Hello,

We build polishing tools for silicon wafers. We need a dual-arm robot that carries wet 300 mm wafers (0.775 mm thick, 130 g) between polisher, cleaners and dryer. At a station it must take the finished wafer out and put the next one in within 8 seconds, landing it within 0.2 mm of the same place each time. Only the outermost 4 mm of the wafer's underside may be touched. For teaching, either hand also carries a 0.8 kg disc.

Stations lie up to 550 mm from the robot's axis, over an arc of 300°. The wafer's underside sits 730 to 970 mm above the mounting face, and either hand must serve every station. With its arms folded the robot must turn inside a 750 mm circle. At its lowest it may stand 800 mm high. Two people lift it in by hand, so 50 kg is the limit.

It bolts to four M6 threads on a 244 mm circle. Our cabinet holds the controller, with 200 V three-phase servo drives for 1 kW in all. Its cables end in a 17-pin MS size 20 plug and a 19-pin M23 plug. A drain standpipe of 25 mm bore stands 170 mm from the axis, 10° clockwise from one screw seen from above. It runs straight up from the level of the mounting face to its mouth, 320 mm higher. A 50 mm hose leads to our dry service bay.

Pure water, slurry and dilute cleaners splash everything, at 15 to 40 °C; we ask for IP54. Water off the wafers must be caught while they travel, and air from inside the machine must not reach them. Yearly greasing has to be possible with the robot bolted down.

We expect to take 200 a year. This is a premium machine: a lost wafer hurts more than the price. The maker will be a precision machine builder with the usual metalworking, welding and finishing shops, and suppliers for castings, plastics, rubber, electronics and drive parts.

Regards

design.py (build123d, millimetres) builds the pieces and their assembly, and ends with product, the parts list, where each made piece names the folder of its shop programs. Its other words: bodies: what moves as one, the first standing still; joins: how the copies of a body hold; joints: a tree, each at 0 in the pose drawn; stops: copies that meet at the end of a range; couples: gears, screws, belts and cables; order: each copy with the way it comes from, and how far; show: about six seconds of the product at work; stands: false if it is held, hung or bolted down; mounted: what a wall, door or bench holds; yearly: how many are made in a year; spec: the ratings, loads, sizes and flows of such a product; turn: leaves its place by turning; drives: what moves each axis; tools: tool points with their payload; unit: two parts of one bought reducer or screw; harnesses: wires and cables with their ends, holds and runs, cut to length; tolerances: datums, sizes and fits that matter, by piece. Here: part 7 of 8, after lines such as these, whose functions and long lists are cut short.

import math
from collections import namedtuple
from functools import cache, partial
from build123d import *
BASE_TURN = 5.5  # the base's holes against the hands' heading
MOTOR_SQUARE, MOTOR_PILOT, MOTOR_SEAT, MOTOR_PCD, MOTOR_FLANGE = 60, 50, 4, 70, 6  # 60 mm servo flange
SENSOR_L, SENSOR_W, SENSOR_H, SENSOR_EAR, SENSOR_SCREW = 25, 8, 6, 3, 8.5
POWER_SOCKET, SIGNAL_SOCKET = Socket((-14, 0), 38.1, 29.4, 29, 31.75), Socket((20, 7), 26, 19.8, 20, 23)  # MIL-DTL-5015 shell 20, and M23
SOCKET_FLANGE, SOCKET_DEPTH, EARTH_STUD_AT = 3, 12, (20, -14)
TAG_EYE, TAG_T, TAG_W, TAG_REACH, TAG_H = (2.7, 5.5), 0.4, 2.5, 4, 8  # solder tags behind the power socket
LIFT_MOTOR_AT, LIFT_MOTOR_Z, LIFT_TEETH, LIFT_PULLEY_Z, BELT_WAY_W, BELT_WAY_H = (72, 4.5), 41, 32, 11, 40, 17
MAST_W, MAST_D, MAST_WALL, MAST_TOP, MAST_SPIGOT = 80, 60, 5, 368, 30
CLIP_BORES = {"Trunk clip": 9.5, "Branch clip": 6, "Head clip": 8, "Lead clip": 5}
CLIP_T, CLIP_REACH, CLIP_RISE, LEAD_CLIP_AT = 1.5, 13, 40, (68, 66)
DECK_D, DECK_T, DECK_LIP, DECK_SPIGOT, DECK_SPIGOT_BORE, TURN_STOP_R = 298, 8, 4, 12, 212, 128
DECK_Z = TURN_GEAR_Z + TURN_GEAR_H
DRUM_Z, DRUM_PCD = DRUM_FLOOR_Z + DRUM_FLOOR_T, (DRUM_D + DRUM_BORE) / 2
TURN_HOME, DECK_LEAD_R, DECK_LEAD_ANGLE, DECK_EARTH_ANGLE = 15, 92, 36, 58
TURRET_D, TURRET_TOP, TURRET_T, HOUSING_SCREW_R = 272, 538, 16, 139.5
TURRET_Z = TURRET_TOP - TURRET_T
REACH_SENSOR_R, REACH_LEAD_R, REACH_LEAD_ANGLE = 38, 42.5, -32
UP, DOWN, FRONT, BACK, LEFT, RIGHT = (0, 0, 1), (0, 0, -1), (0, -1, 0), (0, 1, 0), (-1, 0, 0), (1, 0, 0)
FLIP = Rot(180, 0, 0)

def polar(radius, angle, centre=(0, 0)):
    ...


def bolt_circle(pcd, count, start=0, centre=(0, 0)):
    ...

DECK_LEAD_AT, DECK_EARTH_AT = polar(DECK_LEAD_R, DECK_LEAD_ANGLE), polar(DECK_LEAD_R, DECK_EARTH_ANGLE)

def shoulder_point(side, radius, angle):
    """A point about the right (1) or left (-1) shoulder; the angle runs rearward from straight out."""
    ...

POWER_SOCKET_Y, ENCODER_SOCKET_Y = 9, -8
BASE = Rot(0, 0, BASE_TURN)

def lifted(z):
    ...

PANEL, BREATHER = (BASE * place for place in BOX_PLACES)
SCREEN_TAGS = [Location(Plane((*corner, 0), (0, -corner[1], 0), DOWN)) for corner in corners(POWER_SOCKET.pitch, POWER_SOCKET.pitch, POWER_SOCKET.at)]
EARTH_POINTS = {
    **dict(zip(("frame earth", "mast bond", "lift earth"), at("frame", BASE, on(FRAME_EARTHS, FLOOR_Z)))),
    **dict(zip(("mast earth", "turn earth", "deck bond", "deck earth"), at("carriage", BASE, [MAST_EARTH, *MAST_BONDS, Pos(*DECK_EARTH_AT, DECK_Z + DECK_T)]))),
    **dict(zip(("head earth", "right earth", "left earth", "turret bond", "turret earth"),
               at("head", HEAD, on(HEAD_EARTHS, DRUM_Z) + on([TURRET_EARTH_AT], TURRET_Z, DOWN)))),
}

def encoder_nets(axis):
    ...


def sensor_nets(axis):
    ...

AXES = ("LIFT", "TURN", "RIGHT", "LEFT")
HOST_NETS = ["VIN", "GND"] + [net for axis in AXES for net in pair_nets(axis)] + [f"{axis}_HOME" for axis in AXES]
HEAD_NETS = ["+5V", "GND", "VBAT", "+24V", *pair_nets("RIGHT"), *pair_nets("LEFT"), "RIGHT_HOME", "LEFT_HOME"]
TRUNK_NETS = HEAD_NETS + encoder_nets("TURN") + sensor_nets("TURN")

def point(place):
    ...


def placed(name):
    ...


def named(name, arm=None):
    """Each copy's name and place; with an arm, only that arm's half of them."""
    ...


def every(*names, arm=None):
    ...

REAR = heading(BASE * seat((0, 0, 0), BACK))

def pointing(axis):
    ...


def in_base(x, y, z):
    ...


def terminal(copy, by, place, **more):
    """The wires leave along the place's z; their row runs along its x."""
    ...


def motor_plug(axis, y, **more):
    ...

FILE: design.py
def sensor_lead(axis, **more):
    copy, place = named("Home sensor")[AXES.index(axis)]
    return terminal(copy, "lead", place * Location(Plane((-SENSOR_L / 2, 0, SENSOR_H / 2), BACK, LEFT)), pitch=1, **more)


def solder_cups(name, size, count, tags=(), **more):
    """Behind a socket's insert: twelve cups in a ring, the others inside it, then any tags; the power socket's letters stand as numbers"""
    copy, place = named(name)[0]
    rear = place * lifted(-SOCKET_DEPTH) * FLIP
    cups = bolt_circle(0.65 * size.hole, 12) + bolt_circle(0.3 * size.hole, count - 12)
    pins = {str(k): point(rear * Pos(*cup)) for k, cup in enumerate(cups, 1)}
    pins |= {f"S{k}": point(PANEL * tag * Pos(TAG_REACH, 0, TAG_H)) for k, tag in enumerate(tags, 1)}
    return terminal(copy, "solder", rear, pins=pins, **more)


def earth_ring(name, k, way, **more):
    copy, place = named(name)[k]
    return terminal(copy, "ring M4", Location(Plane(place.position, place.z_axis.direction, way)), **more)


def earth_lug(name, way, late=False):
    """The one wire of an earth point; a late one is screwed down at its screw's own step."""
    k = list(EARTH_POINTS).index(name)
    return {name: earth_ring("Earth screw", k, way, **({"after": f"Earth screw-{k + 1}"} if late else {}))}


def inline_plug(out, mate):
    """The trunk's plug is drawn up through the deck's hole on a cord, with the deck's earth wire; it reaches 40 above it, is plugged, and is pushed back."""
    return {"body": "carriage", "by": "JST SM 3", "at": in_base(*DECK_LEAD_AT, DECK_Z - 50), "out": list(out), "row": list(RIGHT),
            "mates": mate}


def board_plug(board, reference, **more):
    return {"board": f"{board} board-1", "ref": reference, **more}


def clip_hold(name, k, **more):
    copy, place = named(name)[k]
    return {"by": copy, "at": point(place * Pos(CLIP_REACH, 0, CLIP_BORES[name] / 2 + CLIP_T)), "along": pointing(place.y_axis), **more}


def signals(start, end, nets, first=1):
    """Pin for pin from that first pin on: supplies and home signals as single wires, each encoder's data as a screened pair with its drain wire."""
    colours = {"VIN": "brown", "+24V": "brown", "+5V": "red", "GND": "blue", "VBAT": "orange"}
    wires = [[net, f"{start}.{first + k}", f"{end}.{k + 1}", f"AWG26 PTFE flex {colours.get(net, 'black')}", 0.3 if net in colours else 0.01]
             for k, net in enumerate(nets) if net[-2:] not in ("_A", "_B", "FG")]
    pairs = [{"kind": "2x0.08 screened robot cable", "d": 1.9, "from": start, "to": end,
              "cores": [[nets[k + i], str(first + k + i), str(k + i + 1), colour, 0.03] for i, colour in enumerate(("white", "violet", "screen"))]}
             for k, net in enumerate(nets) if net.endswith("_A")]
    return {"wires": wires, "cables": pairs}


def earth_wire(start, end, gauge):
    return ["PE", start, end, f"AWG{gauge} PTFE flex green-yellow"]


def lead(name, after, start, end, nets, *way, **holds):
    return {"name": name, "after": after, "ends": {"a": start, "b": end}, "holds": holds, "runs": [["a", *way, "b"]], **signals("a", "b", nets)}


def tape(copy, place):
    return {"by": "tape", "on": copy, "at": point(place), "along": pointing(place.x_axis)}


def motor_tape(y):
    return tape("Lift motor case-1", BASE * Pos(*LIFT_MOTOR_AT) * Pos(y, MOTOR_SQUARE / 2 + 2.5, 130 - y) * Rot(0, -90, 0))


def arm_leads(k, axis, side):
    hole = shoulder_point(side, REACH_LEAD_R, REACH_LEAD_ANGLE)
    return [
        lead(f"{axis.title()} encoder lead", "Turret screw-8", board_plug("Head", f"J{2 + k}", **MARKED), motor_plug(axis, ENCODER_SOCKET_Y, **MARKED),
             encoder_nets(axis), 77 - 7 * side),
        lead(f"{axis.title()} home lead", "Turret screw-8", board_plug("Head", f"J{4 + k}", fitted_in_place=True, **MARKED), sensor_lead(axis),
             sensor_nets(axis), 95, "tape", 90, [*hole, TURRET_Z], [*hole, TURRET_TOP], tape=tape("Turret plate-1", Pos(side * 75, -48, TURRET_Z - 1))),
    ]


MARKED = {"keyed": "marker sleeve"}
PHASES = {"U": "red", "V": "white", "W": "black"}
MOTOR_CABLES = [{"kind": "3x0.34 screened robot cable, PTFE, 600 V", "d": 3.3, "from": "power", "to": axis.lower(),
                 "cores": [[f"{axis}_{phase}", str(3 * k + pin), str(pin), colour, amps] for pin, (phase, colour) in enumerate(PHASES.items(), 1)]
                 + [["SCREEN", f"S{k + 1}", "8", "screen"]]}
                for k, (axis, amps) in enumerate(zip(AXES, (2.8, 2.1, 0.9, 0.9)))]
BRAKE_WIRES = [["BRAKE+", "power.13", "lift.5", "AWG22 PTFE flex yellow", 0.3], ["BRAKE-", "power.14", "lift.6", "AWG22 PTFE flex grey", 0.3]]
EARTH_WIRES = [earth_wire(*wire) for wire in (
    ("power.15", "earth.1", 18), ("power.16", "frame earth.1", 18), ("power.17", "head earth.1", 18), ("mast bond.1", "mast earth.1", 18),
    ("deck bond.1", "deck earth.1", 18), *[(f"{axis.lower()} earth.1", f"{axis.lower()}.4", 20) for axis in AXES])]
TRUNK_SIGNALS = [signals("base", "head", HEAD_NETS), signals("base", "turn encoder", encoder_nets("TURN"), len(HEAD_NETS) + 1),
                 signals("base", "turn home", sensor_nets("TURN"), len(TRUNK_NETS) - 2)]
# From the sockets up the post, over a standing loop 106 wide to the mast, up inside it, and along the axis through the hollow gear into the head
TRUNK = {
    "name": "Trunk", "after": "Cable post screw-2",
    "ends": {
        "power": solder_cups("Power socket", POWER_SOCKET, 17, SCREEN_TAGS, after="@connector plate"),
        "earth": earth_ring("Earth stud", 0, -PANEL.x_axis.direction, after="@connector plate"),
        **earth_lug("frame earth", BACK), **earth_lug("mast bond", BACK), **earth_lug("lift earth", BASE.x_axis.direction),
        **earth_lug("mast earth", BASE.x_axis.direction), **earth_lug("turn earth", REAR), **earth_lug("deck bond", UP),
        "base": board_plug("Base", "J2"), "lift": motor_plug("LIFT", POWER_SOCKET_Y),
        "turn": motor_plug("TURN", POWER_SOCKET_Y), "turn encoder": motor_plug("TURN", ENCODER_SOCKET_Y),
        "turn home": inline_plug(DOWN, "Turn home lead.a"),
        "head": board_plug("Head", "J1", after="Head board screw-4"),
        **earth_lug("deck earth", (*polar(1, BASE_TURN + (DECK_LEAD_ANGLE + DECK_EARTH_ANGLE) / 2 - 90), 0), late=True),
        **earth_lug("head earth", BACK, late=True), **earth_lug("right earth", BACK, late=True), **earth_lug("left earth", BACK, late=True),
        "right": motor_plug("RIGHT", POWER_SOCKET_Y, after="Turret screw-8", **MARKED),
        "left": motor_plug("LEFT", POWER_SOCKET_Y, after="Turret screw-8", **MARKED),
    },
    "holds": {
        "foot": {"at": in_base(-62, 70, 112), "along": list(UP)}, "floor": clip_hold("Lead clip", 0), "tape": motor_tape(POWER_SOCKET_Y),
        "post": clip_hold("Trunk clip", 0), "post top": clip_hold("Trunk clip", 1), "loop": clip_hold("Trunk clip", 2), "mast": clip_hold("Trunk clip", 3),
        "branch": clip_hold("Branch clip", 0), "mast top": tape("Mast-1", BASE * Pos(MAST_W / 2 - 4, MAST_D / 2 + 1, 335) * Rot(0, -90, 0)),
        "drum": clip_hold("Head clip", 0, after="Head clip-1"),
    },
    "runs": [
        ["power", 100, in_base(-32, 80, 58), in_base(-52, 68, 85), "foot"],
        ["power", 45, "earth"], ["frame earth", 120, "foot"], ["mast bond", 120, "foot"], ["branch", 42, "mast earth"],
        ["lift earth", 75, in_base(38, 82, 45), "floor"], ["turn earth", 90, in_base(66, 56, 260), "turn"],
        {"via": ["power", 125, in_base(-15, 72, 56), in_base(25, 66, 58), "floor", 85, in_base(80, 44, 72), "tape"], "cover": "ties"},
        ["tape", 105, in_base(74, 66, 175), "lift"],
        ["base", 105, in_base(-35, 62, 60), "foot", 28, "post"],
        {"via": ["post", 135, "post top", 346, in_base(-74, 18, 345), "loop", 185, in_base(-78, -24, 96), in_base(-40, -8, 78), in_base(-10, -14, 92), "mast",
                 115, in_base(6, 10, 195), "branch"], "cover": "braid"},
        ["branch", 125, in_base(30, 40, 262), in_base(68, 62, 272), "turn"],
        ["branch", 90, in_base(40, 40, 268), in_base(50, 55, 280), "turn encoder"],
        ["mast top", 140, in_base(56, 30, 335), in_base(70, 42, 305), "turn home"], ["deck bond", 55, in_base(43, 26, 298), in_base(39, 33, 312), "mast top"],
        ["branch", 110, in_base(20, 36, 275), "mast top", 150, in_base(62, 58, 390), in_base(*DECK_LEAD_AT, DECK_Z + DECK_T), "deck earth"],
        ["mast", 382, [0, 0, 300], [0, 0, DRUM_Z + 15], "drum"],  # left loose to twist
        ["drum", 50, "head"], ["drum", 125, [45, -76, 484], "right"], ["drum", 115, [-35, -76, 484], "left"],
        ["drum", 90, [-35, -60, 482], "head earth"], ["right earth", 70, [66, -60, 478], "right"], ["left earth", 70, [-64, -58, 478], "left"],
    ],
    "wires": BRAKE_WIRES + EARTH_WIRES + [wire for part in TRUNK_SIGNALS for wire in part["wires"]],
    "cables": MOTOR_CABLES + [pair for part in TRUNK_SIGNALS for pair in part["cables"]],
}
HARNESSES = [
    lead("Lift encoder lead", "Base board screw-4", board_plug("Base", "J3"), motor_plug("LIFT", ENCODER_SOCKET_Y), encoder_nets("LIFT"),
         120, "tape", 90, in_base(64, 52, 185), tape=motor_tape(ENCODER_SOCKET_Y)),
    lead("Lift home lead", "Base board screw-4", board_plug("Base", "J4"), sensor_lead("LIFT"), sensor_nets("LIFT"), 125, in_base(-55, 30, 40),
         in_base(-70, -20, 35)),
    TRUNK,
    lead("Host signal lead", "@connector plate", solder_cups("Signal socket", SIGNAL_SOCKET, 19), board_plug("Base", "J1"), HOST_NETS,
         85, in_base(-56, 62, 52)),
    lead("Turn home lead", "@deck", inline_plug(UP, "Trunk.turn home"), sensor_lead("TURN"), sensor_nets("TURN"),
         70, in_base(*DECK_LEAD_AT, DECK_Z), "tape", 29,
         tape=tape("Deck-1", BASE * Pos(*polar(110, 29), DECK_Z + DECK_T + 1) * Rot(0, 0, -10))),
    {"name": "Turret earth lead", "after": every("Earth screw")[-1], "ends": {**earth_lug("turret bond", BACK), **earth_lug("turret earth", RIGHT)},
     "runs": [["turret bond", 100, [-50, -56, 495], "turret earth"]], "wires": [earth_wire("turret bond.1", "turret earth.1", 18)]},
    *arm_leads(0, "RIGHT", 1), *arm_leads(1, "LEFT", -1),
]


if __name__ == "__main__":
    assembly = Compound(children=[
        *placed("Base flange"),  # Base flange
        *placed("Column"),  # Column
        *placed("Column lug"),  # Column lug
        *placed("Connector box"),  # Connector box
        *placed("Connector gasket"),  # Connector gasket
        *placed("Connector plate"),  # Connector plate
        *placed("Base board"),  # Base board
        *placed("Breather plate"),  # Breather plate
        *placed("Breather spigot"),  # Breather spigot
        *placed("Lift seal"),  # Lift seal
        *placed("Column seal"),  # Column seal
        *placed("Grease plug"),  # Grease plug
        *placed("Power socket"),  # Power socket
        *placed("Signal socket"),  # Signal socket
        *placed("Base board pillar"),  # Base board pillar
        *placed("Base board screw"),  # Base board screw
        *placed("Lug screw"),  # Lug screw
        *placed("Column washer"),  # Column washer
        *placed("Column screw"),  # Column screw
        *placed("Plate washer"),  # Plate washer
        *placed("Plate screw"),  # Plate screw
        *placed("Socket screw"),  # Socket screw
        *placed("Screen tag"),  # Screen tag
        *placed("Tag nut"),  # Tag nut
        *placed("Earth stud"),  # Earth stud
        *placed("Earth screw"),  # Earth screw
        *placed("Earth lock washer"),  # Earth lock washer
        *placed("Earth stud washer"),  # Earth stud washer
        *placed("Earth nut"),  # Earth nut
        *placed("Spine"),  # Spine
        *placed("Thrust block"),  # Thrust block
        *placed("Thrust cover"),  # Thrust cover
        *placed("Thrust spacer"),  # Thrust spacer
        *placed("Steady block"),  # Steady block
        *placed("Motor stand"),  # Motor stand
        *placed("Nut bracket"),  # Nut bracket
        *placed("Carriage"),  # Carriage
        *placed("Lift flag"),  # Lift flag
        *placed("Cable post"),  # Cable post
        *placed("Mast"),  # Mast
        *placed("Rail"),  # Rail
        *placed("Rail block"),  # Rail block
        *placed("Rail wiper"),  # Rail wiper
        *placed("Ball screw"),  # Ball screw
        *placed("Ball nut"),  # Ball nut
        *placed("Screw key"),  # Screw key
        *placed("Grease nipple"),  # Grease nipple
        *placed("Thrust bearing inner"),  # Thrust bearing inner
        *placed("Thrust bearing outer"),  # Thrust bearing outer
        *placed("Thrust shim"),  # Thrust shim
        *placed("Steady bearing inner"),  # Steady bearing inner
        *placed("Steady bearing outer"),  # Steady bearing outer
        *placed("Steady circlip"),  # Steady circlip
        *placed("Lift motor case"),  # Lift motor case
        *placed("Lift motor shaft"),  # Lift motor shaft
        *placed("Screw pulley"),  # Screw pulley
        *placed("Lift motor pulley"),  # Lift motor pulley
        *placed("Lift belt"),  # Lift belt
        *placed("Lift stop"),  # Lift stop
        *placed("Top stop"),  # Top stop
        *placed("Home sensor"),  # Home sensor
        *placed("Trunk clip"),  # Trunk clip
        *placed("Branch clip"),  # Branch clip
        *placed("Head clip"),  # Head clip
        *placed("Lead clip"),  # Lead clip
        *placed("Cable post screw"),  # Cable post screw
        *placed("Sensor screw"),  # Sensor screw
        *placed("Clip screw"),  # Clip screw
        *placed("Spine screw"),  # Spine screw
        *placed("Spine wing screw"),  # Spine wing screw
        *placed("Spine dowel"),  # Spine dowel
        *placed("Thrust dowel"),  # Thrust dowel
        *placed("Mast dowel"),  # Mast dowel
        *placed("Rail screw"),  # Rail screw
        *placed("Bearing block screw"),  # Bearing block screw
        *placed("Steady screw"),  # Steady screw
        *placed("Thrust cover screw"),  # Thrust cover screw
        *placed("Thrust lock nut"),  # Thrust lock nut
        *placed("Lock nut set screw"),  # Lock nut set screw
        *placed("Screw pulley set screw"),  # Screw pulley set screw
        *placed("Lift motor set screw"),  # Lift motor set screw
        *placed("Lift motor screw"),  # Lift motor screw
        *placed("Stand washer"),  # Stand washer
        *placed("Stand screw"),  # Stand screw
        *placed("Ball nut screw"),  # Ball nut screw
        *placed("Block screw"),  # Block screw
        *placed("Nut bracket screw"),  # Nut bracket screw
        *placed("Flag screw"),  # Flag screw
        *placed("Mast foot screw"),  # Mast foot screw
        *placed("Mast head screw"),  # Mast head screw
        *placed("Gear housing"),  # Gear housing
        *placed("Turn motor plate"),  # Turn motor plate
        *placed("Turn pulley"),  # Turn pulley
        *placed("Deck"),  # Deck
        *placed("Sleeve"),  # Sleeve
        *placed("Pipe stay"),  # Pipe stay
        *placed("Ring tray"),  # Ring tray
        *placed("Tray drain boss"),  # Tray drain boss
        *placed("Tray drain pipe"),  # Tray drain pipe
        *placed("Turn seal"),  # Turn seal
        *placed("Buffer cage"),  # Buffer cage
        *placed("Turn buffer"),  # Turn buffer
        *placed("Turn gear case"),  # Turn gear case
        *placed("Turn gear output"),  # Turn gear output
        *placed("Turn gear input"),  # Turn gear input
        *placed("Turn motor case"),  # Turn motor case
        *placed("Turn motor shaft"),  # Turn motor shaft
        *placed("Turn motor pulley"),  # Turn motor pulley
        *placed("Turn belt"),  # Turn belt
        *placed("Sleeve seal"),  # Sleeve seal
        *placed("Cage screw"),  # Cage screw
        *placed("Motor plate washer"),  # Motor plate washer
        *placed("Motor plate screw"),  # Motor plate screw
        *placed("Turn motor screw"),  # Turn motor screw
        *placed("Turn motor set screw"),  # Turn motor set screw
        *placed("Turn pulley screw"),  # Turn pulley screw
        *placed("Deck screw"),  # Deck screw
        *placed("Sleeve washer"),  # Sleeve washer
        *placed("Sleeve screw"),  # Sleeve screw
        *placed("Ring tray washer"),  # Ring tray washer
        *placed("Ring tray screw"),  # Ring tray screw
        *placed("Drum floor"),  # Drum floor
        *placed("Stop lug"),  # Stop lug
        *placed("Drum"),  # Drum
        *placed("Cable tube"),  # Cable tube
        *placed("Head board"),  # Head board
        *placed("Turret plate"),  # Turret plate
        *placed("Head housing"),  # Head housing
        *placed("Handle"),  # Handle
        *placed("Tube guide"),  # Tube guide
        *placed("Hatch cover"),  # Hatch cover
        *placed("Clamp band"),  # Clamp band
        *placed("Motor adapter"),  # Motor adapter
        *placed("Shoulder collar"),  # Shoulder collar
        *placed("Shoulder pulley"),  # Shoulder pulley
        *placed("Shoulder hub"),  # Shoulder hub
        *placed("Stop finger"),  # Stop finger
        *placed("Reach gear case"),  # Reach gear case
        *placed("Reach gear output"),  # Reach gear output
        *placed("Reach gear input"),  # Reach gear input
        *placed("Reach motor case"),  # Reach motor case
        *placed("Reach motor shaft"),  # Reach motor shaft
        *placed("Reach stop"),  # Reach stop
        *placed("Reach buffer"),  # Reach buffer
        *placed("Reach stop screw"),  # Reach stop screw
        *placed("Handle weld"),  # Handle weld
        *placed("Housing seal"),  # Housing seal
        *placed("Hatch seal"),  # Hatch seal
        *placed("Shoulder collar seal"),  # Shoulder collar seal
        *placed("Turret washer"),  # Turret washer
        *placed("Head board pillar"),  # Head board pillar
        *placed("Clip pillar"),  # Clip pillar
        *placed("Head board screw"),  # Head board screw
        *placed("Stop lug screw"),  # Stop lug screw
        *placed("Turn output screw"),  # Turn output screw
        *placed("Drum floor screw"),  # Drum floor screw
        *placed("Cable tube screw"),  # Cable tube screw
        *placed("Turret screw"),  # Turret screw
        *placed("Housing washer"),  # Housing washer
        *placed("Housing screw"),  # Housing screw
        *placed("Hatch screw"),  # Hatch screw
        *placed("Band screw"),  # Band screw
        *placed("Band nut"),  # Band nut
        *placed("Reach gear screw"),  # Reach gear screw
        *placed("Reach motor screw"),  # Reach motor screw
        *placed("Shoulder collar screw"),  # Shoulder collar screw
        *placed("Collar dowel"),  # Collar dowel
        *placed("Shoulder pulley screw"),  # Shoulder pulley screw
        *placed("Hub screw"),  # Hub screw
        *placed("Lower link"),  # Lower link
        *placed("Lower link tray"),  # Lower link tray
        *placed("Lower link lid"),  # Lower link lid
        *placed("Lower idler slide"),  # Lower idler slide
        *placed("Idler roller"),  # Idler roller
        *placed("Elbow collar"),  # Elbow collar
        *placed("Elbow bridge"),  # Elbow bridge
        *placed("Elbow post"),  # Elbow post
        *placed("Post spacer"),  # Post spacer
        *placed("Shoulder seal"),  # Shoulder seal
        *placed("Elbow seal"),  # Elbow seal
        *placed("Elbow collar seal"),  # Elbow collar seal
        *placed("Tray seal"),  # Tray seal
        *placed("Lower lid seal"),  # Lower lid seal
        *placed("Post bearing inner"),  # Post bearing inner
        *placed("Post bearing outer"),  # Post bearing outer
        *placed("Elbow bearing inner"),  # Elbow bearing inner
        *placed("Elbow bearing outer"),  # Elbow bearing outer
        *placed("Lower idler inner"),  # Lower idler inner
        *placed("Lower idler outer"),  # Lower idler outer
        *placed("Lower idler spacer"),  # Lower idler spacer
        *placed("Post pulley"),  # Post pulley
        *placed("Lower belt"),  # Lower belt
        *placed("Post set screw"),  # Post set screw
        *placed("Lower idler screw"),  # Lower idler screw
        *placed("Lower slide screw"),  # Lower slide screw
        *placed("Lower tray screw"),  # Lower tray screw
        *placed("Lower lid screw"),  # Lower lid screw
        *placed("Elbow collar screw"),  # Elbow collar screw
        *placed("Bridge screw"),  # Bridge screw
        *placed("Elbow shaft"),  # Elbow shaft
        *placed("Elbow spacer"),  # Elbow spacer
        *placed("Elbow ring"),  # Elbow ring
        *placed("Elbow pulley"),  # Elbow pulley
        *placed("Elbow flange"),  # Elbow flange
        *placed("Right upper link"),  # Right upper link
        *placed("Left upper link"),  # Left upper link
        *placed("Right upper tray"),  # Right upper tray
        *placed("Left upper tray"),  # Left upper tray
        *placed("Inspection plate"),  # Inspection plate
        *placed("Inspection gasket"),  # Inspection gasket
        *placed("Upper link lid"),  # Upper link lid
        *placed("Idler cover"),  # Idler cover
        *placed("Upper idler slide"),  # Upper idler slide
        *placed("Wrist shaft"),  # Wrist shaft
        *placed("Wrist spacer"),  # Wrist spacer
        *placed("Wrist washer"),  # Wrist washer
        *placed("Wrist seal"),  # Wrist seal
        *placed("Wrist bearing inner"),  # Wrist bearing inner
        *placed("Wrist bearing outer"),  # Wrist bearing outer
        *placed("Upper idler inner"),  # Upper idler inner
        *placed("Upper idler outer"),  # Upper idler outer
        *placed("Upper idler spacer"),  # Upper idler spacer
        *placed("Elbow head seal"),  # Elbow head seal
        *placed("Upper lid seal"),  # Upper lid seal
        *placed("Idler cover seal"),  # Idler cover seal
        *placed("Upper belt"),  # Upper belt
        *placed("Elbow pulley screw"),  # Elbow pulley screw
        *placed("Elbow dowel"),  # Elbow dowel

        *placed("Elbow head screw"),  # Elbow head screw
        *placed("Upper idler screw"),  # Upper idler screw
        *placed("Upper slide screw"),  # Upper slide screw
        *placed("Upper tray screw"),  # Upper tray screw
        *placed("Upper lid screw"),  # Upper lid screw
        *placed("Lid end screw"),  # Lid end screw
        *placed("Idler cover screw"),  # Idler cover screw
        *placed("Inspection screw"),  # Inspection screw
        *placed("Wrist shaft screw"),  # Wrist shaft screw
        *placed("Wrist washer screw"),  # Wrist washer screw
        *placed("Wrist pulley"),  # Wrist pulley
        *placed("Wrist cap"),  # Wrist cap
        *placed("Wrist bar"),  # Wrist bar
        *placed("Short upright"),  # Short upright
        *placed("Tall upright"),  # Tall upright
        *placed("Lower hand bar"),  # Lower hand bar
        *placed("Upper hand bar"),  # Upper hand bar
        *placed("Hand"),  # Hand
        *placed("Right wafer guide"),  # Right wafer guide
        *placed("Left wafer guide"),  # Left wafer guide
        *placed("Wrist cap seal"),  # Wrist cap seal
        *placed("Wrist screw"),  # Wrist screw
        *placed("Wrist dowel"),  # Wrist dowel
        *placed("Upright dowel"),  # Upright dowel
        *placed("Upright foot screw"),  # Upright foot screw
        *placed("Upright head screw"),  # Upright head screw
        *placed("Hand dowel"),  # Hand dowel
        *placed("Hand washer"),  # Hand washer
        *placed("Hand screw"),  # Hand screw
        *placed("Guide screw"),  # Guide screw
        *placed("Pan"),  # Pan
        *placed("Pan post"),  # Pan post
        *placed("Post head"),  # Post head
        *placed("Stay block"),  # Stay block
        *placed("Stay boss"),  # Stay boss
        *placed("Stay coupler"),  # Stay coupler
        *placed("Pan drain boss"),  # Pan drain boss
        *placed("Drain fitting"),  # Drain fitting
        *placed("Drain union"),  # Drain union
        *placed("Drain tube"),  # Drain tube
        *placed("Post dowel"),  # Post dowel
        *placed("Post foot washer"),  # Post foot washer
        *placed("Post foot screw"),  # Post foot screw
        *placed("Post head screw"),  # Post head screw
        *placed("Pan washer"),  # Pan washer
        *placed("Pan screw"),  # Pan screw
        *placed("Stay rod"),  # Stay rod
        *placed("Stay nut"),  # Stay nut
    ])

product = {
    "name": "Dual-arm wet wafer transfer robot",
    "yearly": 200,
